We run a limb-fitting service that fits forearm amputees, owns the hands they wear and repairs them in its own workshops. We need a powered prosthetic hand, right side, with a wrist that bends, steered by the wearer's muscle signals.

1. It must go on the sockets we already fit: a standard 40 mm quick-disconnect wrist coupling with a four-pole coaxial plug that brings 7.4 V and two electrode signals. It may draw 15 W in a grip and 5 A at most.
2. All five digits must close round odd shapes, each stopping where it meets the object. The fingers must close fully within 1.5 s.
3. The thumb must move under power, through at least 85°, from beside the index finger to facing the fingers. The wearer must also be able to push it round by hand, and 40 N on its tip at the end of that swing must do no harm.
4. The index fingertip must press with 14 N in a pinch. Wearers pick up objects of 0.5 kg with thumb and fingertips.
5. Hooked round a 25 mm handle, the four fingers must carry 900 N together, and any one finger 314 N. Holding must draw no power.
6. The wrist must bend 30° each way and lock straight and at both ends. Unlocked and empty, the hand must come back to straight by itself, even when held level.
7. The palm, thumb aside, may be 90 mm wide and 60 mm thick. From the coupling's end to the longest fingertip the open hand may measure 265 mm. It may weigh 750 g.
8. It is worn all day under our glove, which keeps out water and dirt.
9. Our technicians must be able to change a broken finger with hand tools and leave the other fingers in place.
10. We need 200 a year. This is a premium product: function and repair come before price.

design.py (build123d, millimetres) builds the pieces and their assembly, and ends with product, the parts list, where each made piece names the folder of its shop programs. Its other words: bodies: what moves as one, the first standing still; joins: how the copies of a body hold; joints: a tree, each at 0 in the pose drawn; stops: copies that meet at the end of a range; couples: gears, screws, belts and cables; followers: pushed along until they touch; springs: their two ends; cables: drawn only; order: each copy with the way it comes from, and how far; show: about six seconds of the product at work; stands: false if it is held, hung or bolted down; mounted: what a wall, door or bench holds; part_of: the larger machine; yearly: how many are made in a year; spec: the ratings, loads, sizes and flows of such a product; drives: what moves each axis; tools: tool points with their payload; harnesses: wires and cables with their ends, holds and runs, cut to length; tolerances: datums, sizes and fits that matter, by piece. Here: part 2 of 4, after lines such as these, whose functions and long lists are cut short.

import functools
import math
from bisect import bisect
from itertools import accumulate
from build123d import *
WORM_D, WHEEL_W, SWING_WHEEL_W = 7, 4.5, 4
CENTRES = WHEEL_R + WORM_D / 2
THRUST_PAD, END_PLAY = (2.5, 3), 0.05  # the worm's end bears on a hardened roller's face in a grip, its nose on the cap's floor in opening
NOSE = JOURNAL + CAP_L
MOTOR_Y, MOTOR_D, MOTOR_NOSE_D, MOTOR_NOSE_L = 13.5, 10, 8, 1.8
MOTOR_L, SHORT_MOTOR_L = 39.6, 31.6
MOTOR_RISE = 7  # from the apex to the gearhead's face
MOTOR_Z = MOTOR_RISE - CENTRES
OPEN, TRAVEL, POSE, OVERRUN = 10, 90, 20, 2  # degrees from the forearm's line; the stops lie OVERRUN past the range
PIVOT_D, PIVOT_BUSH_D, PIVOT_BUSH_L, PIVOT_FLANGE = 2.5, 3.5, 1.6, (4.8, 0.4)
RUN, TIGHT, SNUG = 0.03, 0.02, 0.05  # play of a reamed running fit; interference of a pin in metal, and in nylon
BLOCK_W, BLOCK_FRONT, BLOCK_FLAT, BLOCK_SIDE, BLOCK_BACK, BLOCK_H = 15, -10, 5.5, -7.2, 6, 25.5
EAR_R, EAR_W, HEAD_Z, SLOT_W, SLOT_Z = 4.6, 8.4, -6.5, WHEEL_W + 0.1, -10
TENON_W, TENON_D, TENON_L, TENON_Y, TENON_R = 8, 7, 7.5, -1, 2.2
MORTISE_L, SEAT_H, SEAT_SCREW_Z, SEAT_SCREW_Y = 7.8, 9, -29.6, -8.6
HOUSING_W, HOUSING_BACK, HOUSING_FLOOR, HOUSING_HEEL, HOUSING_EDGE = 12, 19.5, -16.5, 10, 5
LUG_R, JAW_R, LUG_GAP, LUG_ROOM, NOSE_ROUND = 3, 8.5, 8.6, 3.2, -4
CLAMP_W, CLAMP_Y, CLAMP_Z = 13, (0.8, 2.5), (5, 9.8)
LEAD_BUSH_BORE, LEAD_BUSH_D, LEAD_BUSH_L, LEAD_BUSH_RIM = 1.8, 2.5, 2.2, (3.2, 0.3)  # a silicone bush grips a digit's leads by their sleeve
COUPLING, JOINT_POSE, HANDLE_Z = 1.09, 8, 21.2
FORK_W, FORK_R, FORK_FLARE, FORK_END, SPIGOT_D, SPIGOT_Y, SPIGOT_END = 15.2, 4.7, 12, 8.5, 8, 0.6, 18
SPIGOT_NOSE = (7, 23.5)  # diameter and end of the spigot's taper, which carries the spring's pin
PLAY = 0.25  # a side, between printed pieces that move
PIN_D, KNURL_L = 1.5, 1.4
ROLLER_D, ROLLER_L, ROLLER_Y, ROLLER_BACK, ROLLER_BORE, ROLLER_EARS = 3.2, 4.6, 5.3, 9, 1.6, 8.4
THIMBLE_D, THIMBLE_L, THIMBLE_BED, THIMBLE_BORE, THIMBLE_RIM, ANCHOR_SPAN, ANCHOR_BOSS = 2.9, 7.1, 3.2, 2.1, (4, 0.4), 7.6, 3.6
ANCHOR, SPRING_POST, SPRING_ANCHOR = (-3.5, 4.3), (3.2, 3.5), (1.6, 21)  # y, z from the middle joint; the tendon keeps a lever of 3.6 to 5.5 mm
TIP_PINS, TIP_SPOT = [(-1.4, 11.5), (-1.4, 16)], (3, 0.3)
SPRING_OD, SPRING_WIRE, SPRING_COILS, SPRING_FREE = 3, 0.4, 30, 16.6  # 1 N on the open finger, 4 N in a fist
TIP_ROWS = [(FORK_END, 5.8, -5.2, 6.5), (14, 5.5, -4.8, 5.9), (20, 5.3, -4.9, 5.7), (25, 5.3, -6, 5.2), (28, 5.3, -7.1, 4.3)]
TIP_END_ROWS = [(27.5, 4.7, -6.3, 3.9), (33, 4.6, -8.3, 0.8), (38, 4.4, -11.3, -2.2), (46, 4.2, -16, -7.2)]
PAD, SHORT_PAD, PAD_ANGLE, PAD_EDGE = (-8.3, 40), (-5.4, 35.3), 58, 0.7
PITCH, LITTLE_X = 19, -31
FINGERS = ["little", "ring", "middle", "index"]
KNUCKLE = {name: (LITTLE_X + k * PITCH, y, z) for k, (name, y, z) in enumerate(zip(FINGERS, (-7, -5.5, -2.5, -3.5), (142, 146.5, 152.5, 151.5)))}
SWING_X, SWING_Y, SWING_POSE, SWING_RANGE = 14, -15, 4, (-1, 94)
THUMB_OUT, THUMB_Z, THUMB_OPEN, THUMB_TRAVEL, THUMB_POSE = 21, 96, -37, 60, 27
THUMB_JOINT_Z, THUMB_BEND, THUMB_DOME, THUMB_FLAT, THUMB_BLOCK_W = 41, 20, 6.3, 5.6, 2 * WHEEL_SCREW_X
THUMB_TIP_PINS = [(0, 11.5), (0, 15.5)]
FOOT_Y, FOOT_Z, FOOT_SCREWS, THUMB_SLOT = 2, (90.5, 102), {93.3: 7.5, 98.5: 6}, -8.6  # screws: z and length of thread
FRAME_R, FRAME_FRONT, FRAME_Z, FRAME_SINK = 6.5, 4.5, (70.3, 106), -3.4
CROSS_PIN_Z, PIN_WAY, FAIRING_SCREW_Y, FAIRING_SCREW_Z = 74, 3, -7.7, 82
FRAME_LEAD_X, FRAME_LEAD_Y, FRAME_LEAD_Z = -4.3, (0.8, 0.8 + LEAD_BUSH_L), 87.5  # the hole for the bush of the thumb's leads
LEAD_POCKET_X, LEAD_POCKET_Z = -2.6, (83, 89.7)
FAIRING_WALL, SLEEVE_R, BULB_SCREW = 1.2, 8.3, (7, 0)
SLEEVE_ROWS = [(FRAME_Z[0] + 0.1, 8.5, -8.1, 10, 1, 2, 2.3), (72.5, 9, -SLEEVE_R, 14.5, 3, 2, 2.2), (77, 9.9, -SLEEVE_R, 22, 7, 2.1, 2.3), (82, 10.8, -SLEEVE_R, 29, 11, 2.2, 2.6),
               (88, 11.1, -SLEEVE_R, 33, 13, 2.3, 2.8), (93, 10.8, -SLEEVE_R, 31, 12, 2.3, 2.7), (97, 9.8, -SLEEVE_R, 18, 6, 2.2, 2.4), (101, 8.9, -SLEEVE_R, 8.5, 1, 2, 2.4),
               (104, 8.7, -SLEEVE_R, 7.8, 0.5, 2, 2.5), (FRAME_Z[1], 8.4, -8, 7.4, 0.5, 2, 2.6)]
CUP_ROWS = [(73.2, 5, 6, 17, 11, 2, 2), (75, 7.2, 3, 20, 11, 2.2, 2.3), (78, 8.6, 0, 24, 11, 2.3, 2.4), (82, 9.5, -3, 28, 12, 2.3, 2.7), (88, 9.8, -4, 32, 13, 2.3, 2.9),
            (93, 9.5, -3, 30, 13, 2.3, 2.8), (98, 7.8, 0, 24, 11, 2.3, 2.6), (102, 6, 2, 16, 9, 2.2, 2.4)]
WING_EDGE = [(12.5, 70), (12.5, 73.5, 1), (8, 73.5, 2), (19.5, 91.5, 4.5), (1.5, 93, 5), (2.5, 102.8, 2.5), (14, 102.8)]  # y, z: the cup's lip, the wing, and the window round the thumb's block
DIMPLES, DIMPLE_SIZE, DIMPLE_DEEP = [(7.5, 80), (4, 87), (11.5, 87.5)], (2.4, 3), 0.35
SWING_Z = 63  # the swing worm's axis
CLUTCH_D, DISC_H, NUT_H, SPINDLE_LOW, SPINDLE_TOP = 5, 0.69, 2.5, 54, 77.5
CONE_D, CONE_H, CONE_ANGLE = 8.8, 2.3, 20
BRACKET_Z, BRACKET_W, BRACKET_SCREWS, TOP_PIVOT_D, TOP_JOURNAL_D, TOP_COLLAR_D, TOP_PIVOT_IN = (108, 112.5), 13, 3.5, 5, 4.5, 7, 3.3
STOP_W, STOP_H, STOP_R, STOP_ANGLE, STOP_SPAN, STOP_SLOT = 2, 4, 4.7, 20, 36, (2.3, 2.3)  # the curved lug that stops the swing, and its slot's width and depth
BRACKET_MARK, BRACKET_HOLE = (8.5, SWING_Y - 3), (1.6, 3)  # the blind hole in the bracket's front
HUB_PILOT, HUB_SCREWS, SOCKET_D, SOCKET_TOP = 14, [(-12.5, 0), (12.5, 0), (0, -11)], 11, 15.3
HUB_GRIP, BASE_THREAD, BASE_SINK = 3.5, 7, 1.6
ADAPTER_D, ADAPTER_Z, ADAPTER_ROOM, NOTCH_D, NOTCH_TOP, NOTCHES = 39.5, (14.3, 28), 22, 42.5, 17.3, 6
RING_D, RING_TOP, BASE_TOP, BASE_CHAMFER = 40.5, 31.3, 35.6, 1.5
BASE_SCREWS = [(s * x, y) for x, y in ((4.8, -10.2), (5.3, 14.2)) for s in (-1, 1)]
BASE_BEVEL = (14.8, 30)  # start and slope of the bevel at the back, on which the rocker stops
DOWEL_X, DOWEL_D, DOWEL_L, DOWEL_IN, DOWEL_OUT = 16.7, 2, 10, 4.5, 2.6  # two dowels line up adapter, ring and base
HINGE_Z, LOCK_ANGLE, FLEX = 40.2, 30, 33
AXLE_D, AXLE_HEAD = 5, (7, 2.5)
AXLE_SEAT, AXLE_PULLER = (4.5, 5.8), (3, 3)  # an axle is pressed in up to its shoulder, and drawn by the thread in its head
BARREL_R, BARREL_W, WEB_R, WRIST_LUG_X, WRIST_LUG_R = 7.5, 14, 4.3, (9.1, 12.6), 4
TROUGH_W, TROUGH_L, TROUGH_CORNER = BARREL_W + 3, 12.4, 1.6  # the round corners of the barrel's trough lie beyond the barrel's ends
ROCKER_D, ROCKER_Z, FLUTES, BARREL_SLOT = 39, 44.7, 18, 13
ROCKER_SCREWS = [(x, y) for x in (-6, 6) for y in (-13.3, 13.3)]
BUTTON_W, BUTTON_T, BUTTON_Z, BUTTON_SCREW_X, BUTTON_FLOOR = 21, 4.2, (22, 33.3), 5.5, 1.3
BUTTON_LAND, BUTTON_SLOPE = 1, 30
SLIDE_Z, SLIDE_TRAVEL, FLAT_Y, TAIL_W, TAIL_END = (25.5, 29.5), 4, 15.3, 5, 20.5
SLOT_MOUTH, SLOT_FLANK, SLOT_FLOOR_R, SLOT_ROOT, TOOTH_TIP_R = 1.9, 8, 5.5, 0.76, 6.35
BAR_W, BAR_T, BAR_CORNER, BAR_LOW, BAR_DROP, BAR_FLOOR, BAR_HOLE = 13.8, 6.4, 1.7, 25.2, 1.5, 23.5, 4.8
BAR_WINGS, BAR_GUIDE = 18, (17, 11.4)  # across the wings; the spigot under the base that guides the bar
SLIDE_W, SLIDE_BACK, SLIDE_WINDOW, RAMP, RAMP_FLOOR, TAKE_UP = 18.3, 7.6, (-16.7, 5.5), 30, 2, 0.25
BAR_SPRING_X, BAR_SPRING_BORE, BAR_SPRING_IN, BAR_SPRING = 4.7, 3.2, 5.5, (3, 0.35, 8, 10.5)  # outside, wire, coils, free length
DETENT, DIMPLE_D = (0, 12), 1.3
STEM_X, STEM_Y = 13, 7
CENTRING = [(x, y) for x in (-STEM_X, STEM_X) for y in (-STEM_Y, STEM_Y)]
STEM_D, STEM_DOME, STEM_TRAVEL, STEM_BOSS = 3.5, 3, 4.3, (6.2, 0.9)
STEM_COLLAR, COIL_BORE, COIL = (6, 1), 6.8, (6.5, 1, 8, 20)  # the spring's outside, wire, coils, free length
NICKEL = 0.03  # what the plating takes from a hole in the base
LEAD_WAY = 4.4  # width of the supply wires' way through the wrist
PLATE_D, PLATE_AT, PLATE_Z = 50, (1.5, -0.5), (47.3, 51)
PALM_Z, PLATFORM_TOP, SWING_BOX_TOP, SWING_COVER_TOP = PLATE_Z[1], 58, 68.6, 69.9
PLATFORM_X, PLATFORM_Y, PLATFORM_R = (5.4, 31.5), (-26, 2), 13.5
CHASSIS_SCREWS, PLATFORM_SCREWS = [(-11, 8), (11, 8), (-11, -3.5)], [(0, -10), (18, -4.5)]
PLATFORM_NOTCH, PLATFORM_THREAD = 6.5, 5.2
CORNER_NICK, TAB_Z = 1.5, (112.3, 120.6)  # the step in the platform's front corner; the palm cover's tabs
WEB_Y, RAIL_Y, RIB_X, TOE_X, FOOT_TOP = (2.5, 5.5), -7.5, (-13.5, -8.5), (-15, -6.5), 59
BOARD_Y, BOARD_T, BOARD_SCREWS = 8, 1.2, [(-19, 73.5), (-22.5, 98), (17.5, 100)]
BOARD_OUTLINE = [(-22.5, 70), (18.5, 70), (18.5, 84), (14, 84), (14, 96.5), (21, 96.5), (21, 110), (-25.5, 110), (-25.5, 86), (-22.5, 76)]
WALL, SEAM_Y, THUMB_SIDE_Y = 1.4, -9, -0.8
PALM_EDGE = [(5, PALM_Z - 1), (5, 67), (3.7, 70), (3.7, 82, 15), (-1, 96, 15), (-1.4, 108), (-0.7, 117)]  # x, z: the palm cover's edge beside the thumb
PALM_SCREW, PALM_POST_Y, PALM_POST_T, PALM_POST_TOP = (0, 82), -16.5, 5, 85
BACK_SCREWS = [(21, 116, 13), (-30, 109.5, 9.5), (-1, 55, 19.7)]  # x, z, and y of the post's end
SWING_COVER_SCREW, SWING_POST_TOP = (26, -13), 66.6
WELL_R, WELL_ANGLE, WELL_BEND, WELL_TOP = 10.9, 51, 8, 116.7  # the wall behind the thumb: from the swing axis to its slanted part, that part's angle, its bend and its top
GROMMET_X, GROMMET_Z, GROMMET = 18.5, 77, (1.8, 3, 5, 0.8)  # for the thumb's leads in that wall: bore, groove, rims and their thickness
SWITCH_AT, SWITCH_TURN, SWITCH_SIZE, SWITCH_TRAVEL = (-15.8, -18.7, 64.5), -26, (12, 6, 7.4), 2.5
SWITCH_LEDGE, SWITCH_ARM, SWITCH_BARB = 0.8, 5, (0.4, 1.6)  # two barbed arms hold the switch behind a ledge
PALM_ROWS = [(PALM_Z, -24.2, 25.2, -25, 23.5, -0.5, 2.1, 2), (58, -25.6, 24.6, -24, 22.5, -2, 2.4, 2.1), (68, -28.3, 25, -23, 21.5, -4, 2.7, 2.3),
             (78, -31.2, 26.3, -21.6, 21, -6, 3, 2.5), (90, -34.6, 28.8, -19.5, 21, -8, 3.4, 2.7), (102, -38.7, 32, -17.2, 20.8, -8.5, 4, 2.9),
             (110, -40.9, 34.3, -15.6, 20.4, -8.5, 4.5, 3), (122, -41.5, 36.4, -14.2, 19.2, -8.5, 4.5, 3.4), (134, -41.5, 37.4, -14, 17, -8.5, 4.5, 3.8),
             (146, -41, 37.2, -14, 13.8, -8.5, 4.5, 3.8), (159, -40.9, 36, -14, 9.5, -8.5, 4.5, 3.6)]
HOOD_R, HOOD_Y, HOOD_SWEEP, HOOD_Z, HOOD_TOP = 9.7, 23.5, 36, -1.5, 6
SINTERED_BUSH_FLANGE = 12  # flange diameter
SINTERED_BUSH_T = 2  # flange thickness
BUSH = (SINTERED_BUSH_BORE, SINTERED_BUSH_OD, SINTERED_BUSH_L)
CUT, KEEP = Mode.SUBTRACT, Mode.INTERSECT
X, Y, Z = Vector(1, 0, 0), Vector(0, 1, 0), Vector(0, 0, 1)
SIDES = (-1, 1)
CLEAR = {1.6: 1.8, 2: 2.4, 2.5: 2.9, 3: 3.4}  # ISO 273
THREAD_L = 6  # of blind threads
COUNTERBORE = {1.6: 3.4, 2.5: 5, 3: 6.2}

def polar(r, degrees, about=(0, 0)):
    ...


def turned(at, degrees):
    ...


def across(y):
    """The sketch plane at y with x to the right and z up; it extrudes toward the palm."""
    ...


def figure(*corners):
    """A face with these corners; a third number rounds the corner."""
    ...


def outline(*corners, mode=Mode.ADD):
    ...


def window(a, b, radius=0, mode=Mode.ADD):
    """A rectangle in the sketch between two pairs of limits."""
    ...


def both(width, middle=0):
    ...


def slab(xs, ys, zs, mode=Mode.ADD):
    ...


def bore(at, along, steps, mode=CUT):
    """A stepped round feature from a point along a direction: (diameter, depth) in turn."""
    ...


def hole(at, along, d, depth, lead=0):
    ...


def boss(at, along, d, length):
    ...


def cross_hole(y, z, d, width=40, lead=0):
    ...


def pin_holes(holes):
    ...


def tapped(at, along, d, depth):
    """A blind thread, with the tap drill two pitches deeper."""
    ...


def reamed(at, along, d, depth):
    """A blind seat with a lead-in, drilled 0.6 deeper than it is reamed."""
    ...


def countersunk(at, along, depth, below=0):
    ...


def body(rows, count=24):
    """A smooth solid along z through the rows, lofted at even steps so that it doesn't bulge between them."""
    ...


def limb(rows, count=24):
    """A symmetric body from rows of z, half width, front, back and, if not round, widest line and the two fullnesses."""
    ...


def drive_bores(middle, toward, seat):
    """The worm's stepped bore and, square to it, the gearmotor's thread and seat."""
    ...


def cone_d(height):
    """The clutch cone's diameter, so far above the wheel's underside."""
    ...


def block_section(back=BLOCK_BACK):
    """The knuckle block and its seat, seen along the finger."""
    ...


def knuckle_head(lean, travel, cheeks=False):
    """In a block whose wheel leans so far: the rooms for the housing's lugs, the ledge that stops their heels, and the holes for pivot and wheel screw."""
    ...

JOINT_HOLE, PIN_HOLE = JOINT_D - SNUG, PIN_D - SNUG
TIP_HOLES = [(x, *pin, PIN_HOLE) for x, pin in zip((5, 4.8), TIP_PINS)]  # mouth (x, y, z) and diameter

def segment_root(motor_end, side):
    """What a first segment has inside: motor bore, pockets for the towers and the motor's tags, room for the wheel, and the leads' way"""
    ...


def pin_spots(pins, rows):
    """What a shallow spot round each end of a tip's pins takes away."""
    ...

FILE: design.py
def fingertip(pad):
    face, (nose, end) = Plane((0, *pad), z_dir=(0, *polar(1, 90 + PAD_ANGLE))), SPIGOT_NOSE
    with BuildPart() as tip:
        add(limb(TIP_END_ROWS, 12))
        split(bisect_by=face, keep=Keep.BOTTOM)
        fillet(tip.faces().filter_by(face).edges(), PAD_EDGE)
        add(limb(TIP_ROWS, 12))
        add(pin_spots(TIP_PINS, TIP_ROWS), mode=CUT)
        bore((0, SPIGOT_Y, 0), Z, [(SPIGOT_D + 0.2, FORK_END), (SPIGOT_D + 0.2, SPIGOT_END + 0.3), (nose + 0.2, end + 0.3)])
        bore((0, 3.5, FORK_END), Vector(0, -0.12, 1), [(SPRING_OD + 0.4, -0.5), (SPRING_OD + 0.4, 9)])  # room for the spring of the half-bent finger
        pin_holes(TIP_HOLES)
    return tip.part


def make_fingertip():
    return fingertip(PAD)


def make_little_fingertip():
    return fingertip(SHORT_PAD)


def sleeve(d, inside, length):
    with BuildPart() as part:
        Cylinder(d / 2, length)
        Hole(inside / 2)
    return part.part


def make_pivot_bush():
    """It is pressed in up to its flange, and its bore then closes to a running fit"""
    d, (flange, thick) = PIVOT_BUSH_D + TIGHT, PIVOT_FLANGE
    with BuildPart() as bush:
        bore((0, 0, 0), Z, [(d - 0.3, -PIVOT_BUSH_L), (d, 0.15 - PIVOT_BUSH_L), (d, 0), (flange, 0), (flange, thick)], Mode.ADD)
        Hole((PIVOT_D + RUN + TIGHT) / 2)
    return bush.part


def make_tendon_roller():
    return sleeve(ROLLER_D, ROLLER_BORE, ROLLER_L)


def make_anchor_roller():
    """It fills the fork, and its two rims keep the tendon's hitch in the middle."""
    with BuildPart() as roller:
        Cylinder(THIMBLE_D / 2, THIMBLE_L)
        for s in SIDES:
            boss((0, 0, s * THIMBLE_BED / 2), Z * s, *THIMBLE_RIM)
        Hole(THIMBLE_BORE / 2)
    return roller.part


SPRING_FROM, SPRING_TO = Vector(0, *SPRING_POST), (Rot(JOINT_POSE, 0, 0) * Pos(0, *SPRING_ANCHOR)).position
SPRING_WAY = (SPRING_TO - SPRING_FROM).normalized()
SPRING_L = round((SPRING_TO - SPRING_FROM).length + PIN_D, 2)  # inside the hooks, which pass round the far sides of both pins


def coil(outside, wire, length):
    with BuildPart() as spring:
        with BuildSketch():
            Circle(outside / 2)
            Circle(outside / 2 - wire, mode=CUT)
        extrude(amount=length)
    return spring.part


def make_return_spring():
    return coil(SPRING_OD, SPRING_WIRE, SPRING_L)


# ---------------------------------------------------------------- thumb
THUMB_BEND_AT = Pos(0, MOTOR_Y, THUMB_JOINT_Z) * Rot(THUMB_BEND, 0, 0)
THUMB_SEGMENT_HOLES = [(THUMB_FLAT, MOTOR_Y, THUMB_JOINT_Z, JOINT_HOLE), *[(*(THUMB_BEND_AT * Pos(SPIGOT_D / 2, *pin)).position, PIN_HOLE) for pin in THUMB_TIP_PINS]]
THUMB_TIP_HOLES = [(x, *pin, PIN_HOLE) for x, pin in zip((5.7, 5.4), THUMB_TIP_PINS)]
THUMB_FORK_HOLES = [(7.6, 0, 0, JOINT_HOLE)]


def make_thumb_segment():
    with BuildPart() as segment:
        add(limb([(LUG_R, 8.4, 1.8, 21.6, 11, 5, 2.2), (7, 8.2, 1.8, 21.5, 11, 5, 2.2)], 4))
        add(limb([(6.5, 7.7, 1.9, 20.9, 11, 5, 2.2), (9.5, 7.6, 1.9, 20.8, 11, 5, 2.2)], 4))
        add(limb([(9, 7.3, 2.6, 20.6, 11, 5, 2.2), (12, 7.1, 3.8, 20.5, 12, 3.8, 2.1), (17, 6.8, 5.8, 20.4, 13.3, 2.2, 2), (30, 6.5, 6, 20.1, 13.4, 2, 2),
                  (THUMB_JOINT_Z - 3.5, 6.4, 6.05, 19.9, MOTOR_Y, 2, 2),
                  *[(THUMB_JOINT_Z + z, r, MOTOR_Y - r, MOTOR_Y + r, MOTOR_Y, 2, 2) for r, z in (polar(THUMB_DOME, a) for a in (10, 30, 50, 70))]], 36))
        slab(both(20), (0, CLAMP_Y[1]), (0, 14), CUT)
        for s in SIDES:  # flats for the fork's cheeks
            hole((s * THUMB_FLAT, MOTOR_Y, THUMB_JOINT_Z), X * s, 9, 4)
        with Locations(THUMB_BEND_AT):  # the outer joint is rigid: the tip's spigot grows out of the dome, so no pin carries the pinch
            bore((0, 0, 0), Z, [(SPIGOT_D, 0), (SPIGOT_D, SPIGOT_END - 0.5), (SPIGOT_D - 1, SPIGOT_END)], Mode.ADD)
        segment_root(MOTOR_Z + MOTOR_L, -1)
        pin_holes(THUMB_SEGMENT_HOLES)
    return segment.part


def make_thumb_fork():
    with BuildPart() as fork:
        add(limb([(-5, 7.3, -7, 6, 0, 3.4, 3.4), (0, 7.6, -7.4, 6.9, 0, 3.2, 3), (4.5, 7.3, -7.2, 6.6, 0, 2.8, 2.6), (FORK_END, 6.4, -6.6, 5.9, 0, 2.4, 2.4)], 12))
        with BuildSketch(Plane.YZ):
            Circle(4.3)
            outline(polar(4.3, 215), polar(4.3, -35), (12, 9.6), (-12, 9.6))
        extrude(amount=10, both=True, mode=KEEP)
        with BuildPart(mode=CUT):  # socket over the first segment's dome
            Sphere(THUMB_DOME + PLAY, rotation=(0, 90, 0))
            with Locations(Rot(-THUMB_BEND, 0, 0)):
                Box(20, 20, 12, align=(Align.CENTER, Align.CENTER, Align.MAX))
            Box(2 * THUMB_FLAT + 0.2, 30, 30, mode=KEEP)
        hole((0, 0, 0), Z, SPIGOT_D + 0.2, FORK_END)
        slab(both(3), (0, 10), (0, FORK_END), CUT)
        pin_holes(THUMB_FORK_HOLES)
    return fork.part


def make_thumb_tip():
    rows = [(FORK_END, 6.2, -6.4, 5.8, 0, 2.3, 2.5), (15, 5.7, -6, 5.5, 0, 2.2, 2.6), (24, 5.4, -5.8, 5.2, 0, 2.2, 2.6)]
    with BuildPart() as tip:
        add(limb(rows, 12))
        add(pin_spots(THUMB_TIP_PINS, rows), mode=CUT)
        add(limb([(23.5, 5.1, -5.5, 4.8, 0, 2.2, 2.6), (32, 4.7, -4.8, 4.4, 0, 2.2, 2.8), (36.5, 4.2, -3.4, 4, 0.5, 2.2, 2.8), (38.5, 2.8, -1.2, 3.2, 1, 2.2, 2.6)], 16))
        with BuildSketch(Plane.YZ):  # the nail's flat
            outline((5, 26.5), (3.7, 27.5), (2.9, 39), (6, 39))
        extrude(amount=8, both=True, mode=CUT)
        hole((0, 0, FORK_END), Z, SPIGOT_D + 0.2, SPIGOT_END + 0.3 - FORK_END)
        pin_holes(THUMB_TIP_HOLES)
    return tip.part


def make_thumb_fairing():
    rows = [(-23, 3, -2, 6, 2, 2.5, 2), (-21.5, 6, -6, 11.5, 3, 3, 2), (-17.5, 8.2, -11, 17, 4, 4, 2.1), (-11, 9.4, -14, 20.8, 6, 5, 2.2), (-4, 9.4, -14, 22.1, 8, 5, 2.3),
            (LUG_R - 0.5, 8.7, -14, 21.8, 10, 5, 2.3)]
    room = [(-21.6, 2.4, -1.5, 5.5, 2, 2.5, 2), (-20.2, 5.2, -6, 10.8, 3, 3, 2), (-16.8, 7.1, -11, 16, 4, 4, 2.1), (-10.7, 8.2, -14, 19.6, 6, 5, 2.3), (-4, 8.2, -14, 20.9, 8, 5, 2.3),
            (LUG_R, 7.6, -14, 20.6, 10, 5, 2.3)]
    with BuildPart() as fairing:
        add(limb(rows))
        add(limb(room), mode=CUT)
        with BuildSketch(Plane.YZ):  # open toward the frame
            outline((-1, 5), (-1, -17, 6), (0.5, -25), (-20, -25), (-20, 5))
        extrude(amount=12, both=True, mode=CUT)
        for s in SIDES:
            boss((s * HOUSING_W / 2, *BULB_SCREW), X * s, 4.6, 2.3)
            bore((s * HOUSING_W / 2, *BULB_SCREW), X * s, [(CLEAR[1.6], 0), (CLEAR[1.6], 1.4), (3.4, 1.4), (3.4, 5)])
    return fairing.part


THUMB_LEAN = THUMB_OPEN - OPEN


def make_thumb_block():
    foot, low, high = FOOT_Y - THUMB_OUT, FOOT_Z[0] - THUMB_Z + 0.05, FOOT_Z[1] - THUMB_Z - 0.05
    stop = [turned((-NOSE, z), THUMB_OPEN - OVERRUN) for z in (-13.3, -4.2)]  # the housing's nose lands flat here when the thumb is open
    with BuildPart() as block:
        with BuildSketch(Plane.YZ):
            outline((foot, low), (stop[0][0] - 1, low), stop[0], (*stop[1], 1.1), (-7.2, 0.3, 2), (-5, -5.8, 3), (EAR_R, -EAR_R, 3.5), (EAR_R, EAR_R, EAR_R), (-3.4, EAR_R, 4.5),
                    (-6.5, high, 2), (foot, high))
        extrude(amount=THUMB_BLOCK_W / 2, both=True)
        slab(both(SLOT_W), (THUMB_SLOT, 10), both(20), CUT)
        knuckle_head(THUMB_LEAN, THUMB_TRAVEL)
        for z, depth in FOOT_SCREWS.items():
            tapped((0, foot, z - THUMB_Z), Y, 2.5, depth)
    return block.part


def frame_section(play=0):
    """The frame seen from above; with play at its sides and front, the fairing's bore."""
    r, front = FRAME_R + play, FRAME_FRONT + 2 * play
    return figure((-r, -FRAME_R, FRAME_R), (r, -FRAME_R, FRAME_R), (r, front, 1 + play), (-r, front, 1 + play))


def lead_pocket(ys=(-15, FRAME_LEAD_Y[0])):
    """The room at an end of the frame's hole in which the thumb's leads bend"""
    with BuildSketch(Plane.YZ.offset(LEAD_POCKET_X)) as room:
        window(ys, LEAD_POCKET_Z, 1.1)
    extrude(room.sketch, -10, mode=CUT)


def make_thumb_frame():
    stop_line = CenterArc((0, 0), STOP_R, STOP_ANGLE + 180, STOP_SPAN)
    with BuildPart() as frame:
        with BuildSketch(Plane.XY.offset(FRAME_Z[0])):
            add(frame_section())
        extrude(amount=FRAME_Z[1] - FRAME_Z[0])
        with BuildSketch(Plane.XY.offset(FRAME_Z[1])):  # the stop lug
            SlotArc(stop_line, STOP_W)
        extrude(amount=STOP_H)
        slab(both(20), (FOOT_Y, 10), FOOT_Z, CUT)
        hole((FRAME_LEAD_X, FRAME_FRONT, FRAME_LEAD_Z), -Y, LEAD_BUSH_D, FRAME_R)
        lead_pocket()
        lead_pocket((FRAME_LEAD_Y[1], 15))
        reamed((0, 0, FRAME_Z[0]), Z, BUSH[0], SPINDLE_TOP - FRAME_Z[0] + 0.4)
        hole((0, 0, FRAME_Z[1]), -Z, TOP_PIVOT_D, TOP_PIVOT_IN + 0.1, 0.2)  # flat-bottomed, so that it ends above the thumb's foot
        hole((0, FRAME_FRONT, CROSS_PIN_Z), -Y, PIN_D, 12)
        tapped((0, -FRAME_R, FAIRING_SCREW_Z), Y, 2, THREAD_L)
        for z in FOOT_SCREWS:
            hole((0, FRAME_SINK, z), Y, CLEAR[2.5], 8)
        with BuildSketch(across(FRAME_SINK)):  # one pocket for both heads
            with Locations((0, sum(FOOT_SCREWS) / 2)):
                SlotCenterToCenter(max(FOOT_SCREWS) - min(FOOT_SCREWS), COUNTERBORE[2.5], rotation=90)
        extrude(amount=FRAME_R, mode=CUT)
    return frame.part


def make_frame_fairing():
    """A round sleeve on the frame, which swells in front into a cup: the thumb's bulb swings in between its wings as the thumb opens."""
    with BuildPart() as fairing:
        add(limb(SLEEVE_ROWS))
        with BuildPart(mode=CUT):  # three oval dimples on each wing
            with BuildSketch(Plane.YZ), Locations(DIMPLES):
                Ellipse(*DIMPLE_SIZE, rotation=-25)
            extrude(amount=15, both=True)
            add(limb([(z, half - DIMPLE_DEEP, *rest) for z, half, *rest in SLEEVE_ROWS]), mode=CUT)
        with BuildSketch(Plane.YZ):
            outline(*WING_EDGE, (40, WING_EDGE[-1][1]), (40, WING_EDGE[0][1]))
        extrude(amount=15, both=True, mode=CUT)
        add(limb(CUP_ROWS), mode=CUT)
        lead_pocket()
        with BuildSketch(across(FRAME_SINK)):  # the spindle's pin and the thumb's screws go in here
            with Locations((0, CROSS_PIN_Z)):
                Circle(PIN_WAY / 2)
            with Locations((0, sum(FOOT_SCREWS) / 2)):
                SlotCenterToCenter(max(FOOT_SCREWS) - min(FOOT_SCREWS), COUNTERBORE[2.5], rotation=90)
        extrude(amount=SLEEVE_R, mode=CUT)
        bore((0, FAIRING_SCREW_Y, FAIRING_SCREW_Z), Y, [(4.4, -1), (4.4, 0), (CLEAR[2], 0), (CLEAR[2], 3)])
        add(Solid.extrude(frame_section(0.15), Z * BRACKET_Z[0]), mode=CUT)
    return fairing.part


WHEEL_SEAT = SWING_Z - SWING_WHEEL_W / 2
NUT_Z = SWING_Z + SWING_WHEEL_W / 2 + DISC_H


def make_swing_spindle():
    """Journal, thrust collar, clutch cone, M5 thread and the stub that is pinned in the frame"""
    low, collar, thread, r, seat = SPINDLE_LOW, PALM_Z + BUSH[2] + END_PLAY, NUT_Z + NUT_H + 0.6, BUSH[0] / 2, CLUTCH_D / 2
    wide, narrow = ((cone_d(height) / 2, WHEEL_SEAT + height) for height in (-0.4, CONE_H))
    with BuildPart() as spindle:
        with BuildSketch(Plane.XZ):
            outline((0, low), (r - 0.3, low), (r - RUN / 2, low + 0.3), (r - RUN / 2, collar), (wide[0], collar), wide, narrow, (seat, narrow[1]), (seat, thread),
                    (r, thread + 0.5), (r, SPINDLE_TOP - 0.3), (r - 0.3, SPINDLE_TOP), (0, SPINDLE_TOP))
        revolve(axis=Axis.Z)
        hole((0, 3, CROSS_PIN_Z), -Y, PIN_D, 6)
    return spindle.part


def make_top_pivot():
    r, journal, collar, top = TOP_PIVOT_D / 2, TOP_JOURNAL_D / 2 - RUN, BRACKET_Z[0] - FRAME_Z[1] - 0.2, BRACKET_Z[1] - FRAME_Z[1]
    with BuildPart() as pivot:
        with BuildSketch(Plane.XZ):
            outline((0, -TOP_PIVOT_IN), (r - 0.3, -TOP_PIVOT_IN), (r + TIGHT / 2, 0.3 - TOP_PIVOT_IN), (r + TIGHT / 2, 0), (TOP_COLLAR_D / 2, 0), (TOP_COLLAR_D / 2, collar),
                    (journal, collar), (journal, top - 0.3), (journal - 0.3, top), (0, top))
        revolve(axis=Axis.Z)
    return pivot.part


def make_pivot_bracket():
    """It finds its place on the top pivot before its screws are tightened, so the thumb's two bearings line up."""
    left, right = both(BRACKET_W, SWING_X)
    middle = sum(BRACKET_Z) / 2
    sweep_line = CenterArc((SWING_X, SWING_Y), STOP_R, STOP_ANGLE + SWING_POSE + SWING_RANGE[0], STOP_SPAN + SWING_RANGE[1] - SWING_RANGE[0])
    with BuildPart() as bracket:
        with BuildSketch(Plane.XY.offset(BRACKET_Z[0])):
            outline((left - 1, WEB_Y[0]), (left - 1, SWING_Y - 3, 1), (SWING_X - 3.5, SWING_Y - 3, 1.6), (SWING_X - 2, SWING_Y - 5.5, 2), (right, SWING_Y - 5.5, 6), (right, WEB_Y[0]))
        extrude(amount=BRACKET_Z[1] - BRACKET_Z[0])
        hole((SWING_X, SWING_Y, BRACKET_Z[0]), Z, TOP_JOURNAL_D, 5, 0.3)
        with BuildSketch(Plane.XY.offset(BRACKET_Z[0])):  # the stop lug meets this slot's ends 2 degrees past the swing's range
            SlotArc(sweep_line, STOP_SLOT[0])
        extrude(amount=STOP_SLOT[1], mode=CUT)
        hole((*BRACKET_MARK, middle), Y, *BRACKET_HOLE)
        for s in SIDES:
            tapped((SWING_X + s * BRACKET_SCREWS, WEB_Y[0], middle), -Y, 2.5, THREAD_L)
    return bracket.part


def platform_outline(inset=0):
    (x0, x1), (y0, y1), r = PLATFORM_X, PLATFORM_Y, PLATFORM_R - inset
    return figure((x0, y0 + inset), (x1 - inset, y0 + inset, r), (x1 - inset, y1 - inset, r), (x0, y1 - inset))


SWING_WORM = Vector(SWING_X, SWING_Y + CENTRES, SWING_Z)
SWING_MOTOR = SWING_WORM - X * MOTOR_Y + Z * MOTOR_RISE
SWING_SEAT = 3
WELL_Y = WEB_Y[0] - 0.2 - FAIRING_WALL


def make_thumb_platform():
    """The bright plate under the thumb; the swing drive's housing and the palm cover's post stand on it."""
    left, front, back = SWING_MOTOR.X - 6.2, SWING_WORM.Y - 6, PLATFORM_Y[1]
    with BuildPart() as platform:
        with BuildSketch(Plane.XY.offset(PALM_Z)):
            add(platform_outline())
            window((left, 10), (-19, back), 2)
        extrude(amount=PLATFORM_TOP - PALM_Z)
        with BuildSketch(Plane.XY.offset(PALM_Z)):
            window((left, SWING_X + NOSE), (front, back), 1)
            for s in SIDES:
                outline((PALM_SCREW[0] + s * 5.5, front + 1), (PALM_SCREW[0], front + 1), (PALM_SCREW[0] + s * 2.5, front - 2.6))
        extrude(amount=SWING_BOX_TOP - PALM_Z)
        with BuildSketch(Plane.XY.offset(PLATFORM_TOP)):
            window((left, SWING_MOTOR.X + 6.2), (front, back), 4)
            window(both(6, PALM_SCREW[0]), (PALM_POST_Y, front + 2), 1)
        extrude(amount=SWING_MOTOR.Z + SWING_SEAT - PLATFORM_TOP)
        with BuildSketch(Plane.XY.offset(PLATFORM_TOP)):
            window(both(6, PALM_SCREW[0]), (PALM_POST_Y, PALM_POST_Y + PALM_POST_T), 1)
        extrude(amount=PALM_POST_TOP - PLATFORM_TOP)
        boss((*SWING_COVER_SCREW, PLATFORM_TOP), Z, 5, SWING_POST_TOP - PLATFORM_TOP)
        tapped((*SWING_COVER_SCREW, SWING_POST_TOP), -Z, 2, THREAD_L)
        hole((SWING_X, SWING_Y, PLATFORM_TOP), Z, 2 * JAW_R, 30)
        hole((SWING_X, SWING_Y, PALM_Z), Z, SINTERED_BUSH_FLANGE + 0.5, SINTERED_BUSH_T)  # the wrist plate traps the bush's flange here
        hole((SWING_X, SWING_Y, PALM_Z + SINTERED_BUSH_T), Z, BUSH[1], 10, 0.3)
        with BuildSketch(Plane((PLATFORM_X[0], PLATFORM_Y[0], PLATFORM_TOP))):
            window((-6, CORNER_NICK), (-6, 2 * CORNER_NICK), 2.6)
        extrude(amount=-CORNER_NICK, mode=CUT)
        drive_bores(SWING_WORM, -X, SWING_SEAT)
        hole((PALM_SCREW[0], PALM_POST_Y, PALM_SCREW[1]), Y, 2.5, PALM_POST_T)
        with BuildSketch(Plane.XY.offset(PALM_Z)):  # the supply wires pass under the motor
            window(both(6.5), (-4, 8), 3)
        extrude(amount=PLATFORM_NOTCH, mode=CUT)
        for x, y in PLATFORM_SCREWS:
            tapped((x, y, PALM_Z), Z, 3, PLATFORM_THREAD)
    return platform.part


def thumb_well():
    """The wall that shuts the hand behind the thumb, from the palm cover's edge past the swing motor to the back cover."""
    def face(depth):
        """Its corners, so far behind the side that shows."""
        (x, y), back = polar(WELL_R + depth, WELL_ANGLE + 90, (SWING_X, SWING_Y)), WELL_Y + depth
        return [polar(-14, WELL_ANGLE, (x, y)), (x + (back - y) / math.tan(math.radians(WELL_ANGLE)), back, WELL_BEND + depth), (40, back)]

    floor, (left, right) = SWING_BOX_TOP + 0.2, both(BRACKET_W + 1 + 2 * PLAY, SWING_X - 0.5)
    with BuildPart(mode=Mode.PRIVATE) as well:
        with BuildSketch(Plane.XY.offset(floor)):
            outline(*face(0), *face(FAIRING_WALL)[::-1])
        extrude(amount=WELL_TOP - floor, dir=Z)
        slab((SWING_X, 40), (THUMB_SIDE_Y - 1.5, WELL_Y), (floor, SWING_COVER_TOP))
        with BuildSketch(across(WEB_Y[1])):
            outline((3.3, floor), (3.3, 84), *[(x + 0.3, *rest) for x, *rest in PALM_EDGE[-3:]], (41, PALM_EDGE[-1][1]), (41, floor))
            window((left, right), (BRACKET_Z[0] - PLAY, WELL_TOP + 1), mode=CUT)
        extrude(amount=30, dir=-Y, mode=KEEP)
        slab((left - FAIRING_WALL, left), (SWING_Y + 7.5, WELL_Y + FAIRING_WALL), (BRACKET_Z[0], WELL_TOP))  # it runs on beside the bracket
        add(palm(WALL + 0.5), mode=KEEP)
    return well.part


def make_swing_cover():
    with BuildPart() as cover:
        with BuildSketch(Plane.XY.offset(PLATFORM_TOP)):
            add(platform_outline())
        with BuildSketch(Plane.XY.offset(SWING_COVER_TOP)):
            add(platform_outline(1))
        loft(ruled=True)
        fillet([e for e in cover.edges().group_by(Axis.Z)[-1] if e.center().X > PLATFORM_X[0] + 1], 1.5)
        with BuildSketch(Plane.XY.offset(PLATFORM_TOP)):
            add(platform_outline(1.3))
        with BuildSketch(Plane.XY.offset(SWING_BOX_TOP + 0.2)):
            add(platform_outline(2.2))
        loft(ruled=True, mode=CUT)
        slab((PLATFORM_X[0], PLATFORM_X[0] + 1), (PLATFORM_Y[0] + 1.1, SWING_Y - 4.5), (PLATFORM_TOP, SWING_BOX_TOP + 0.3))
        slab((0, SWING_X + NOSE + 0.3), (SWING_WORM.Y - 6, 5), (PLATFORM_TOP, SWING_BOX_TOP + 0.2), CUT)
        add(thumb_well())
        slab((0, SWING_MOTOR.X + 6.5), (SWING_WORM.Y - 6.3, 5), (PLATFORM_TOP, SWING_MOTOR.Z + SWING_SEAT + 0.3), CUT)
        slab((0, PLATFORM_X[0]), (SWING_Y, 5), (PLATFORM_TOP, SWING_MOTOR.Z + SWING_SEAT + 0.3), CUT)
        hole((SWING_X, SWING_Y, SWING_BOX_TOP), Z, 6, 3)
        hole((SWING_X, SWING_Y, CROSS_PIN_Z), Vector(*polar(1, 90 + SWING_POSE)), PIN_WAY, 20)  # the spindle's pin goes in here
        hole((GROMMET_X, WELL_Y - 1, GROMMET_Z), Y, GROMMET[1], 4)
        boss((*SWING_COVER_SCREW, SWING_POST_TOP), Z, 6.2, 2.5)
        bore((*SWING_COVER_SCREW, SWING_POST_TOP), Z, [(CLEAR[2], 0), (CLEAR[2], 1.5), (4.3, 1.5), (4.3, 5)])
    return cover.part

# ---------------------------------------------------------------- palm
def make_chassis():
    seats = [(x, y, z - BLOCK_H) for x, y, z in KNUCKLE.values()]
    (x0, _, z0), (x1, _, z1), (x2, _, z2), (x3, _, z3) = seats
    half = BLOCK_W / 2
    steps = [(x3 + 1, z3), (x2 + half, z3), (x2 + half, z2), (x2 - half, z2), (x2 - half, z1), (x1 - half, z1), (x1 - half, z0), (x0 - 2, z0)]
    with BuildPart() as chassis:
        with BuildSketch(across(WEB_Y[1])):  # web, with windows
            outline((-18, PALM_Z), (17, PALM_Z), (17, 72, 10), (14, 82, 10), (14, 95, 4), (21.5, 100, 4), (x3 + 1, z3 - SEAT_H), *steps, (x0 - 2, z0 - SEAT_H - 2), (-22, 72, 10))
            window((-7.5, 8), (76, 106), 5, CUT)
            window((-5, 5), (40, 68), 4, CUT)
        extrude(amount=WEB_Y[1] - WEB_Y[0])
        with BuildSketch(across(WEB_Y[0])):  # rail under the knuckles
            outline(*steps, (x0 - 2, z0 - SEAT_H), (x0 + half, z0 - SEAT_H), (x1 - half, z1 - SEAT_H, 3), (x1 + half, z1 - SEAT_H), (x2 - half, z2 - SEAT_H, 3),
                    (x2 + half, z2 - SEAT_H), (x3 - half, z3 - SEAT_H), (x3 + 1, z3 - SEAT_H))
            (left, right), under = RIB_X, z1 - SEAT_H  # the rib takes a carried load's bending down to the foot
            outline((TOE_X[0], FOOT_TOP), (TOE_X[1], FOOT_TOP), (right, FOOT_TOP + 10, 10), (right, under, 2.1), (right + 2.2, under), (right + 2.2, under + 1),
                    (left - 2.2, under + 1), (left - 2.2, under), (left, under, 2.1), (left, FOOT_TOP + 10, 10))
        extrude(amount=WEB_Y[0] - RAIL_Y)
        for x, y, z in seats:
            with BuildSketch(Plane((x, y, z))):
                add(block_section())
            extrude(amount=-SEAT_H)
            with BuildSketch(Plane((x, y, z))):  # the screw draws the tenon against the pocket's front
                window(both(TENON_W), both(TENON_D + 0.1, TENON_Y + 0.05), TENON_R - 0.1)
            extrude(amount=-MORTISE_L, mode=CUT)
            bore((x, y + SEAT_SCREW_Y, z + BLOCK_H + SEAT_SCREW_Z), Y, [(COUNTERBORE[3], -3), (COUNTERBORE[3], 0), (CLEAR[3], 0), (CLEAR[3], 6)])
        with BuildSketch(Plane.XY.offset(PALM_Z)):  # foot
            outline((TOE_X[0], RAIL_Y, 3), (TOE_X[1], RAIL_Y, 3), (TOE_X[1], WEB_Y[0]), (15, WEB_Y[0]), (15, 12, 3), (3, BACK_SCREWS[2][2], 2), (-5, BACK_SCREWS[2][2], 2),
                    (TOE_X[0], 12, 3))
            window((-5, 5), (-5, 10), mode=CUT)
            window((-7.2, 7.2), (WEB_Y[1], 15.1), 2.1, CUT)  # room to draw the wrist harness's plug
        extrude(amount=FOOT_TOP - PALM_Z)
        for x, y in CHASSIS_SCREWS[:2]:
            hole((x, y, PALM_Z), Z, 3, FOOT_TOP - PALM_Z)
        tapped((*CHASSIS_SCREWS[2], PALM_Z), Z, 3, THREAD_L)
        for x, z in BOARD_SCREWS:
            boss((x, WEB_Y[0], z), Y, 4.6, BOARD_Y - WEB_Y[0])
            hole((x, BOARD_Y, z), -Y, 2, BOARD_Y - WEB_Y[0])
        for x, z, y in BACK_SCREWS[:2]:
            boss((x, WEB_Y[1] - 1, z), Y, 5, y - WEB_Y[1] + 1)
            tapped((x, y, z), -Y, 2, THREAD_L)
        x, z, y = BACK_SCREWS[2]
        hole((x, y, z), -Y, 2, 7)
        for s in SIDES:
            hole((SWING_X + s * BRACKET_SCREWS, WEB_Y[1], sum(BRACKET_Z) / 2), -Y, CLEAR[2.5], WEB_Y[1] - WEB_Y[0])
    return chassis.part


def make_wrist_plate():
    low, high = PLATE_Z
    with BuildPart() as plate:
        with BuildSketch(Plane.XY.offset(low)):
            with Locations(PLATE_AT):
                Circle(PLATE_D / 2)
            window(both(LEAD_WAY + 0.6), (-4, 8), 2.4, CUT)
        extrude(amount=high - low)
        for x, y in CHASSIS_SCREWS + PLATFORM_SCREWS:
            countersunk((x, y, low), Z, high - low)
        for x, y in ROCKER_SCREWS:
            hole((x, y, low), Z, 3, high - low)
    return plate.part


@functools.cache
def palm(inset=0):
    rows = [(z, x0 + inset, x1 - inset, y0 + inset, y1 - inset, *rest) for z, x0, x1, y0, y1, *rest in PALM_ROWS]
    if inset:
        rows[0], rows[-1] = (rows[0][0] - 0.3, *rows[0][1:]), (rows[-1][0] + 0.3, *rows[-1][1:])
    return body(rows, 20)


def hood(name, inset=0):
    """The swelling in the back cover in which a gear housing swings."""
    x, y, z = KNUCKLE[name]
    r, crest = HOOD_R - inset, HOOD_SWEEP - inset
    tyre = figure((-r, 16 - inset), (r, 16 - inset), (r, crest, r - 0.3), (-r, crest, r - 0.3))
    return Pos(x, y + HOOD_Y - HOOD_SWEEP, z + HOOD_Z) * Rot(-50, 0, 0) * Solid.revolve(tyre, 80 + inset, Axis.X)


def make_back_cover():
    knuckles = list(KNUCKLE.values())
    with BuildPart() as cover:
        add(palm())
        for name in FINGERS:
            add(hood(name))
        add(palm(WALL), mode=CUT)
        for name in FINGERS:
            add(hood(name, WALL), mode=CUT)
        slab((-60, 0), (-40, SEAM_Y), (0, 200), CUT)
        with BuildSketch(Plane.YZ):  # open where the thumb swings
            outline((-40, 40), (PLATFORM_Y[1] + 0.3, 40), (PLATFORM_Y[1] + 0.3, SWING_COVER_TOP + 0.4), (THUMB_SIDE_Y, SWING_COVER_TOP + 0.4), (THUMB_SIDE_Y, 100, 10),
                    (SEAM_Y + 1, 118, 10), (SEAM_Y + 1, 170), (-40, 170))
        extrude(amount=60, mode=CUT)
        for (xa, ya, za), (xb, yb, zb) in zip(knuckles, knuckles[1:]):  # webs between the fingers
            y, low, top = (ya + yb) / 2, min(za, zb) - BLOCK_H + 0.5, min(za, zb) - 1
            web = figure((y - 3.5, low), (y, low), (y, low + 17, 3), (y + 24, low + 17), (y + 24, top), (y + 1, top, 4), (y - 3.5, top - 5, 2))
            add(Solid.extrude(Plane.YZ.offset((xa + xb) / 2 - 0.5) * web, X * 1.6) & palm(WALL / 2))
        with BuildSketch(across(30)):  # each hood ends round, just past its knuckle
            window((-50, 50), (130, 190))
            for k, (x, y, z) in enumerate(knuckles):
                left, right = x - PITCH / 2 - (1.5 if k == 0 else 0.6), x + PITCH / 2 + (2.5 if k == 3 else 0.6)
                outline((left, 120), (right, 120), (right, z + HOOD_TOP, 8 if k == 3 else 5), (left, z + HOOD_TOP, 8 if k == 0 else 5), mode=CUT)
        extrude(amount=60, mode=CUT)
        for (x, y, z), s in zip(knuckles[::3], SIDES):
            with BuildSketch(Plane.YZ.offset(x)):
                outline((SEAM_Y - 1, z - 7), (SEAM_Y + 9, z + HOOD_TOP + 2), (SEAM_Y - 1, z + HOOD_TOP + 2))
            extrude(amount=s * 15, mode=CUT)
        for x, z, y in BACK_SCREWS:
            add(Solid.make_cylinder(3.5, 12, Plane((x, y, z), z_dir=Y)) & palm(WALL / 2))
            bore((x, y, z), Y, [(CLEAR[2], 0), (CLEAR[2], 1.4), (4.6, 1.4), (4.6, 15)])
    return cover.part


SWITCH = Pos(*SWITCH_AT) * Rot(0, 0, SWITCH_TURN) * Pos(0, SWITCH_LEDGE, 0)


def make_palm_cover():
    (wide, deep, high), (barb, lead), (crease, top) = SWITCH_SIZE, SWITCH_BARB, TAB_Z
    with BuildPart() as cover:
        add(palm())
        with BuildPart(mode=CUT):
            add(palm(WALL))
            with BuildSketch(across(-12)):  # return wall beside the thumb
                outline((2.4, 87), (-0.5, 96), (-0.5, 110), (-2.6, 110), (-2.4, 96), (0.8, 87))
            extrude(amount=15, mode=CUT)
            hole((PALM_SCREW[0], PALM_POST_Y, PALM_SCREW[1]), -Y, 7.6, 10)
            with Locations(SWITCH):  # nest for the switch
                Box(wide + 2.6, 2 * (deep + lead), high + 2.2, mode=CUT)
        with BuildSketch(across(SEAM_Y - 0.2)):
            outline(*PALM_EDGE, (1.2, PALM_EDGE[-1][1]), (1.2, top, 1), (-4.3, top), (-4.3, crease), (-17.8, crease), (-17.8, 116.7, 1), (-23.3, 116.7), (-23.3, 107.3), (-50, 107.3), (-50, PALM_Z - 1))
        extrude(amount=30, mode=KEEP)
        with BuildSketch(Plane.YZ):  # the tabs lean in between the seats
            outline((-20, crease), (-15, crease), (-13.9, top), (-20, top))
        extrude(amount=30, both=True, mode=CUT)
        for name in FINGERS[:2]:  # a rib behind each tab stands on the chassis's rail
            x, _, z = KNUCKLE[name]
            with BuildSketch(Plane.YZ.offset(x + PITCH / 2)):
                outline((-15.4, 106), (-12, 106), (RAIL_Y - 0.2, z - BLOCK_H - 5), (RAIL_Y - 0.2, z - BLOCK_H - 1), (-13.7, z - BLOCK_H - 1))
            extrude(amount=0.9, both=True)
        x, y, z = KNUCKLE["ring"]
        with BuildSketch(Plane((x - 0.2, y - 0.1, z - BLOCK_H))):
            add(block_section())
        extrude(amount=-SEAT_H - 0.2, mode=CUT)
        hole((PALM_SCREW[0], PALM_POST_Y, PALM_SCREW[1]), -Y, CLEAR[2.5], 10)
        with BuildSketch(across(PALM_POST_Y - 2)):  # the screw's recess opens to the edge beside the thumb
            with Locations((PALM_SCREW[0] + 3, PALM_SCREW[1])):
                SlotCenterToCenter(6, 5.4)
        extrude(amount=8, mode=CUT)
        with BuildPart(mode=Mode.PRIVATE) as seat:
            half = [(0, high / 2 + 0.1), (deep, high / 2 + 0.1), (deep, high / 2 - barb), (deep + 0.4, high / 2 - barb), (deep + lead + 0.1, high / 2 + 0.1)]
            with BuildSketch(Plane.YZ):
                outline(*half, *[(y, -z) for y, z in half[::-1]])
            extrude(amount=wide / 2 + 0.1, both=True)
            for s in SIDES:
                slab((s * SWITCH_ARM / 2, s * (wide / 2 + 0.1)), (1, deep + 2), both(high + 3))
            slab(both(wide - 1.6), (-deep, 1), both(high - 1.2))
            slab(both(wide + 0.2), (-deep, -SWITCH_LEDGE), both(high + 0.2))
        add(SWITCH * seat.part, mode=CUT)
    return cover.part


def make_main_board():
    """Seen from the back of the hand: the board's x is the hand's -x, its y the hand's z."""
    with BuildPart() as board:
        with BuildSketch():
            outline(*[(-x, z, 1) for x, z in BOARD_OUTLINE])
            with Locations([(-x, z) for x, z in BOARD_SCREWS]):
                Circle(1.1, mode=CUT)
        extrude(amount=BOARD_T)
    return board.part


# ---------------------------------------------------------------- wrist
TROUGH_Z = HINGE_Z - BARREL_R - 0.3
SLIDE_MID = sum(SLIDE_Z) / 2
NECK_X = WRIST_LUG_X[0] - 0.1
GUIDE_LOW = SLIDE_Z[1] + 0.2
BAR_SPRING_L = BAR_LOW + BAR_SPRING_IN - BAR_FLOOR
COIL_L = RING_TOP - STEM_COLLAR[1] - ADAPTER_Z[0]


def flank(r, side):
    """A point on the flank of the middle lock slot, r below the hinge."""
    return side * (SLOT_MOUTH / 2 - (BARREL_R - r) * math.tan(math.radians(SLOT_FLANK))), -r


def make_wrist_rocker():
    top = PLATE_Z[0]
    with BuildPart() as rocker:
        with BuildSketch(Plane.XY.offset(ROCKER_Z)):
            Circle(ROCKER_D / 2)
            with PolarLocations(ROCKER_D / 2 + 2.6, FLUTES, 10):
                Circle(3.2, mode=CUT)
        extrude(amount=top - ROCKER_Z)
        with BuildSketch(Plane.YZ):  # barrel
            outline((-BARREL_R, ROCKER_Z), (-BARREL_R, HINGE_Z - BARREL_R, BARREL_R), (BARREL_R, HINGE_Z - BARREL_R, BARREL_R), (BARREL_R, ROCKER_Z))
        extrude(amount=BARREL_W / 2, both=True)
        with BuildSketch(Plane.YZ):  # its two necks
            outline((-WEB_R, ROCKER_Z), (-WEB_R, HINGE_Z - WEB_R, WEB_R), (WEB_R, HINGE_Z - WEB_R, WEB_R), (WEB_R, ROCKER_Z))
        extrude(amount=NECK_X, both=True)
        with BuildSketch(Plane.XY.offset(top)):  # the supply wires cross the hinge on its axis, and their slot opens low in the barrel's front and back, so that its edges stay clear of them
            window(both(LEAD_WAY), both(BARREL_SLOT), 2.1)
        extrude(amount=-20, mode=CUT)
        cross_hole(0, HINGE_Z, AXLE_SEAT[0], 2 * NECK_X, 0.1)
        with BuildSketch(Plane.YZ):  # lock slots
            with Locations((0, HINGE_Z)), PolarLocations(0, 3, -LOCK_ANGLE, 3 * LOCK_ANGLE):
                outline(flank(BARREL_R + 1, -1), flank(BARREL_R + 1, 1), (*flank(SLOT_FLOOR_R, 1), SLOT_ROOT), (*flank(SLOT_FLOOR_R, -1), SLOT_ROOT))
        extrude(amount=BARREL_W / 2, both=True, mode=CUT)
        for x, y in ROCKER_SCREWS:
            countersunk((x, y, ROCKER_Z), Z, top - ROCKER_Z)
    return rocker.part


def slide_outline(grown, front, back):
    """The slide's frame and tail, seen from above."""
    side, tail = SLIDE_W / 2 + grown, TAIL_W / 2 + grown
    half = [(side, front), (side, back, 1.2), (tail, back, 1.7), (tail, TAIL_END + back - SLIDE_BACK, 1)]
    outline(*half, *[(-x, *rest) for x, *rest in half[::-1]])


def slide_island():
    """What stands in the slide's window: it carries the front screws and guides the lock bar's foot."""
    window(both(BAR_W), (SLIDE_WINDOW[0] + SLIDE_TRAVEL + 0.3, SLIDE_WINDOW[1]), BAR_CORNER, CUT)


def make_wrist_base():
    r, (start, slope) = WRIST_LUG_R, BASE_BEVEL
    with BuildPart() as base:
        with BuildSketch(Plane.XY.offset(RING_TOP)):
            Circle(RING_D / 2)
        extrude(amount=BASE_TOP - RING_TOP)
        chamfer(base.edges().sort_by(Axis.Z)[-1], BASE_CHAMFER)
        with BuildSketch(Plane.XY.offset(RING_TOP)):  # room for the button
            window(both(BUTTON_W + 3.4), (-30, -FLAT_Y), 1.6)
        extrude(amount=10, mode=CUT)
        with BuildSketch(Plane.YZ):
            outline((start, BASE_TOP), polar(8, -slope, (start, BASE_TOP)), (start + 8, BASE_TOP))
        extrude(amount=RING_D, both=True, mode=CUT)
        for s in SIDES:
            with BuildSketch(Plane.YZ.offset(s * WRIST_LUG_X[0])):
                outline((-r, BASE_TOP), (r, BASE_TOP), (r, HINGE_Z + r, r), (-r, HINGE_Z + r, r))
            extrude(amount=s * (WRIST_LUG_X[1] - WRIST_LUG_X[0]))
            reamed((s * DOWEL_X, 0, RING_TOP), Z, DOWEL_D + SNUG, DOWEL_OUT)
        with BuildSketch(Plane.XY.offset(BASE_TOP)):  # trough under the barrel
            window(both(TROUGH_W), both(TROUGH_L), TROUGH_CORNER)
        extrude(amount=TROUGH_Z - BASE_TOP, mode=CUT)
        with BuildSketch(Plane.XY.offset(RING_TOP)):  # the lock bar's guide
            RectangleRounded(*BAR_GUIDE, 2.5)
        extrude(amount=GUIDE_LOW - RING_TOP)
        with BuildSketch(Plane.XY.offset(GUIDE_LOW)):
            RectangleRounded(BAR_W + 0.2, BAR_T + NICKEL, BAR_CORNER)
        extrude(amount=TROUGH_Z - GUIDE_LOW, mode=CUT)
        with BuildSketch(Plane.XY.offset(BASE_TOP)):  # pads at the lugs' feet, which lengthen the plungers' guides
            with GridLocations(2 * STEM_X, 0, 2, 1):
                SlotCenterToCenter(2 * STEM_Y, STEM_BOSS[0], rotation=90)
        extrude(amount=STEM_BOSS[1])
        cross_hole(0, HINGE_Z, AXLE_D + NICKEL, 2 * WRIST_LUG_X[1], 0.3)
        for x, y in CENTRING:
            hole((x, y, RING_TOP), Z, STEM_D + NICKEL, 6, 0.3)
        for x, y in BASE_SCREWS:
            countersunk((x, y, BASE_TOP), -Z, 5, BASE_SINK)
    return base.part


def make_wrist_ring():
    low = ADAPTER_Z[1]
    with BuildPart() as ring:
        with BuildSketch(Plane.XY.offset(low)):
            Circle(RING_D / 2)
            window(both(RING_D), (-30, -FLAT_Y), mode=CUT)
        extrude(amount=RING_TOP - low)
        chamfer(ring.edges().group_by(Axis.Z)[-1], 0.3)
        with BuildSketch(Plane.XY.offset(low)):  # roof of the slide's way
            window(both(SLIDE_W + 0.3), (-30, SLIDE_BACK + SLIDE_TRAVEL + 0.2), 1.2)
            slide_island()
        extrude(amount=SLIDE_Z[1] + 0.1 - low, mode=CUT)
        with BuildSketch(Plane.XY.offset(low)):
            RectangleRounded(*(size + 0.3 for size in BAR_GUIDE), 2.65)
        extrude(amount=5, mode=CUT)
        for s in SIDES:
            hole((s * DOWEL_X, 0, low), Z, DOWEL_D + SNUG, 5)
        for x, y in CENTRING:
            hole((x, y, low), Z, COIL_BORE, 5)
        for x, y in BASE_SCREWS:
            hole((x, y, low), Z, CLEAR[3], 5)
    return ring.part


def adapter_outside():
    (low, top), r = ADAPTER_Z, ADAPTER_D / 2
    return [(NOTCH_D / 2, low), (NOTCH_D / 2, NOTCH_TOP), (r, NOTCH_TOP), (r, top - 2.5), (r - 1.1, top)]


def make_wrist_adapter():
    (low, top), r = ADAPTER_Z, ADAPTER_D / 2
    with BuildPart() as adapter:
        with BuildSketch(Plane.XZ):
            outline((HUB_PILOT / 2 + 0.3, low), *adapter_outside(), (LEAD_WAY / 2, top), (LEAD_WAY / 2, ADAPTER_ROOM), (HUB_PILOT / 2, ADAPTER_ROOM), (HUB_PILOT / 2, low + 0.3))
        revolve(axis=Axis.Z)
        with BuildSketch(Plane.XY.offset(low)):  # notches in the rim
            with PolarLocations(r + 5.1, NOTCHES, 12):
                RectangleRounded(10, 8, 1.6)
        extrude(amount=NOTCH_TOP - low, mode=CUT)
        with BuildSketch(Plane.XY.offset(BUTTON_Z[0] - 0.3)):
            window(both(BUTTON_W + 3.4), (-30, 0.2 - FLAT_Y), 1.6)
        extrude(amount=10, mode=CUT)
        with BuildSketch(Plane.XY.offset(top)):  # the slide's way
            slide_outline(0.08, -30, SLIDE_BACK + SLIDE_TRAVEL + 0.2)
            slide_island()
        extrude(amount=SLIDE_Z[0] - top, mode=CUT)
        with BuildSketch(Plane.XY.offset(top)):  # pocket for the lock bar
            RectangleRounded(SLIDE_W + 0.16, BAR_T + RUN, BAR_CORNER)
        extrude(amount=BAR_FLOOR - top, mode=CUT)
        for s in SIDES:
            reamed((s * DOWEL_X, 0, top), -Z, DOWEL_D, DOWEL_IN)
        for x, y in CENTRING:  # the springs stand on the hub's steel flange
            hole((x, y, low), Z, COIL_BORE, top - low)
        for x, y in BASE_SCREWS:
            tapped((x, y, top), -Z, 3, BASE_THREAD)
        for x, y in HUB_SCREWS:
            bore((x, y, low), Z, [(CLEAR[2.5], 0), (CLEAR[2.5], HUB_GRIP), (COUNTERBORE[2.5], HUB_GRIP), (COUNTERBORE[2.5], top - low)])
        hole((*DETENT, low), Z, 3, top - low)
    return adapter.part


def make_lock_slide():
    """The button frees the wrist; the tail, pushed from the back, locks it again."""
    front, (low, top), depth = -FLAT_Y - SLIDE_TRAVEL, SLIDE_Z, BAR_DROP + TAKE_UP
    floor, mouth = RAMP_FLOOR / 2, RAMP_FLOOR / 2 + depth / math.tan(math.radians(RAMP))
    with BuildPart() as slide:
        with BuildSketch(Plane.XY.offset(low)):
            slide_outline(0, front, SLIDE_BACK)
            window(both(BAR_W + 0.3), SLIDE_WINDOW, BAR_CORNER, CUT)
        extrude(amount=top - low)
        slab(both(SLIDE_W), (SLIDE_BACK, TAIL_END), (ADAPTER_Z[1] - 0.2, top), CUT)
        with BuildSketch(Plane.YZ):  # ramps over the lock bar's wings
            outline((-mouth, low), (mouth, low), (floor, low + depth), (-floor, low + depth))
        extrude(amount=SLIDE_W, both=True, mode=CUT)
        for y in (DETENT[1], DETENT[1] - SLIDE_TRAVEL):
            bore((DETENT[0], y, low), Z, [(DIMPLE_D, 0), (0, DIMPLE_D / 2)])
        for s in SIDES:
            hole((s * BUTTON_SCREW_X, front, SLIDE_MID), Y, 1.6, SLIDE_WINDOW[0] - front + 1)
    return slide.part


def make_release_button():
    """Its flat back lies on y = 0."""
    low, top = BUTTON_Z
    with BuildPart() as button:
        with BuildSketch(Plane.XY.offset(low)):
            with Locations((0, RING_D / 2 - BUTTON_T)):
                Circle(RING_D / 2)
            window(both(BUTTON_W), (-10, 0), mode=KEEP)
        extrude(amount=top - low)
        with BuildSketch(Plane.YZ):
            outline((-BUTTON_LAND, top), (-BUTTON_LAND - 5, top - 5 * math.tan(math.radians(BUTTON_SLOPE))), (-BUTTON_LAND - 5, top))
        extrude(amount=BUTTON_W, both=True, mode=CUT)
        for s in SIDES:
            bore((s * BUTTON_SCREW_X, 0, SLIDE_MID), -Y, [(CLEAR[1.6], 0), (CLEAR[1.6], BUTTON_FLOOR), (COUNTERBORE[1.6], BUTTON_FLOOR), (COUNTERBORE[1.6], 5)])
    return button.part


def lock_bar(thick):
    """An inverted T round the supply wires, with a tooth on each side of them"""
    wing, roof = BAR_T / 2 - BAR_CORNER - 0.1, SLIDE_Z[0] + BAR_DROP
    ridge = RAMP_FLOOR / 2 - 0.2
    eaves = roof - (wing - ridge) * math.tan(math.radians(RAMP))
    root = HINGE_Z - TROUGH_Z + 0.2
    with BuildPart() as bar:
        with BuildSketch(Plane.YZ):
            with Locations((0, HINGE_Z)):
                outline((-BAR_T, BAR_LOW - HINGE_Z), (BAR_T, BAR_LOW - HINGE_Z), (BAR_T, -root), (*flank(root, 1), 0.6), flank(TOOTH_TIP_R, 1), flank(TOOTH_TIP_R, -1),
                        (*flank(root, -1), 0.6), (-BAR_T, -root))
        extrude(amount=BAR_W, both=True)
        with BuildSketch():
            RectangleRounded(BAR_W, thick, BAR_CORNER)
        extrude(amount=HINGE_Z, mode=KEEP)
        with BuildSketch(Plane.YZ):
            outline((-wing, BAR_LOW), (wing, BAR_LOW), (wing, eaves), (ridge, roof), (-ridge, roof), (-wing, eaves))
        extrude(amount=BAR_WINGS / 2, both=True)
        hole((0, 0, BAR_LOW), Z, BAR_HOLE, 10)
        for s in SIDES:
            hole((s * BAR_SPRING_X, 0, BAR_LOW), Z, BAR_SPRING_BORE, BAR_SPRING_IN)
    return bar.part


def make_lock_bar():
    return lock_bar(BAR_T - RUN)
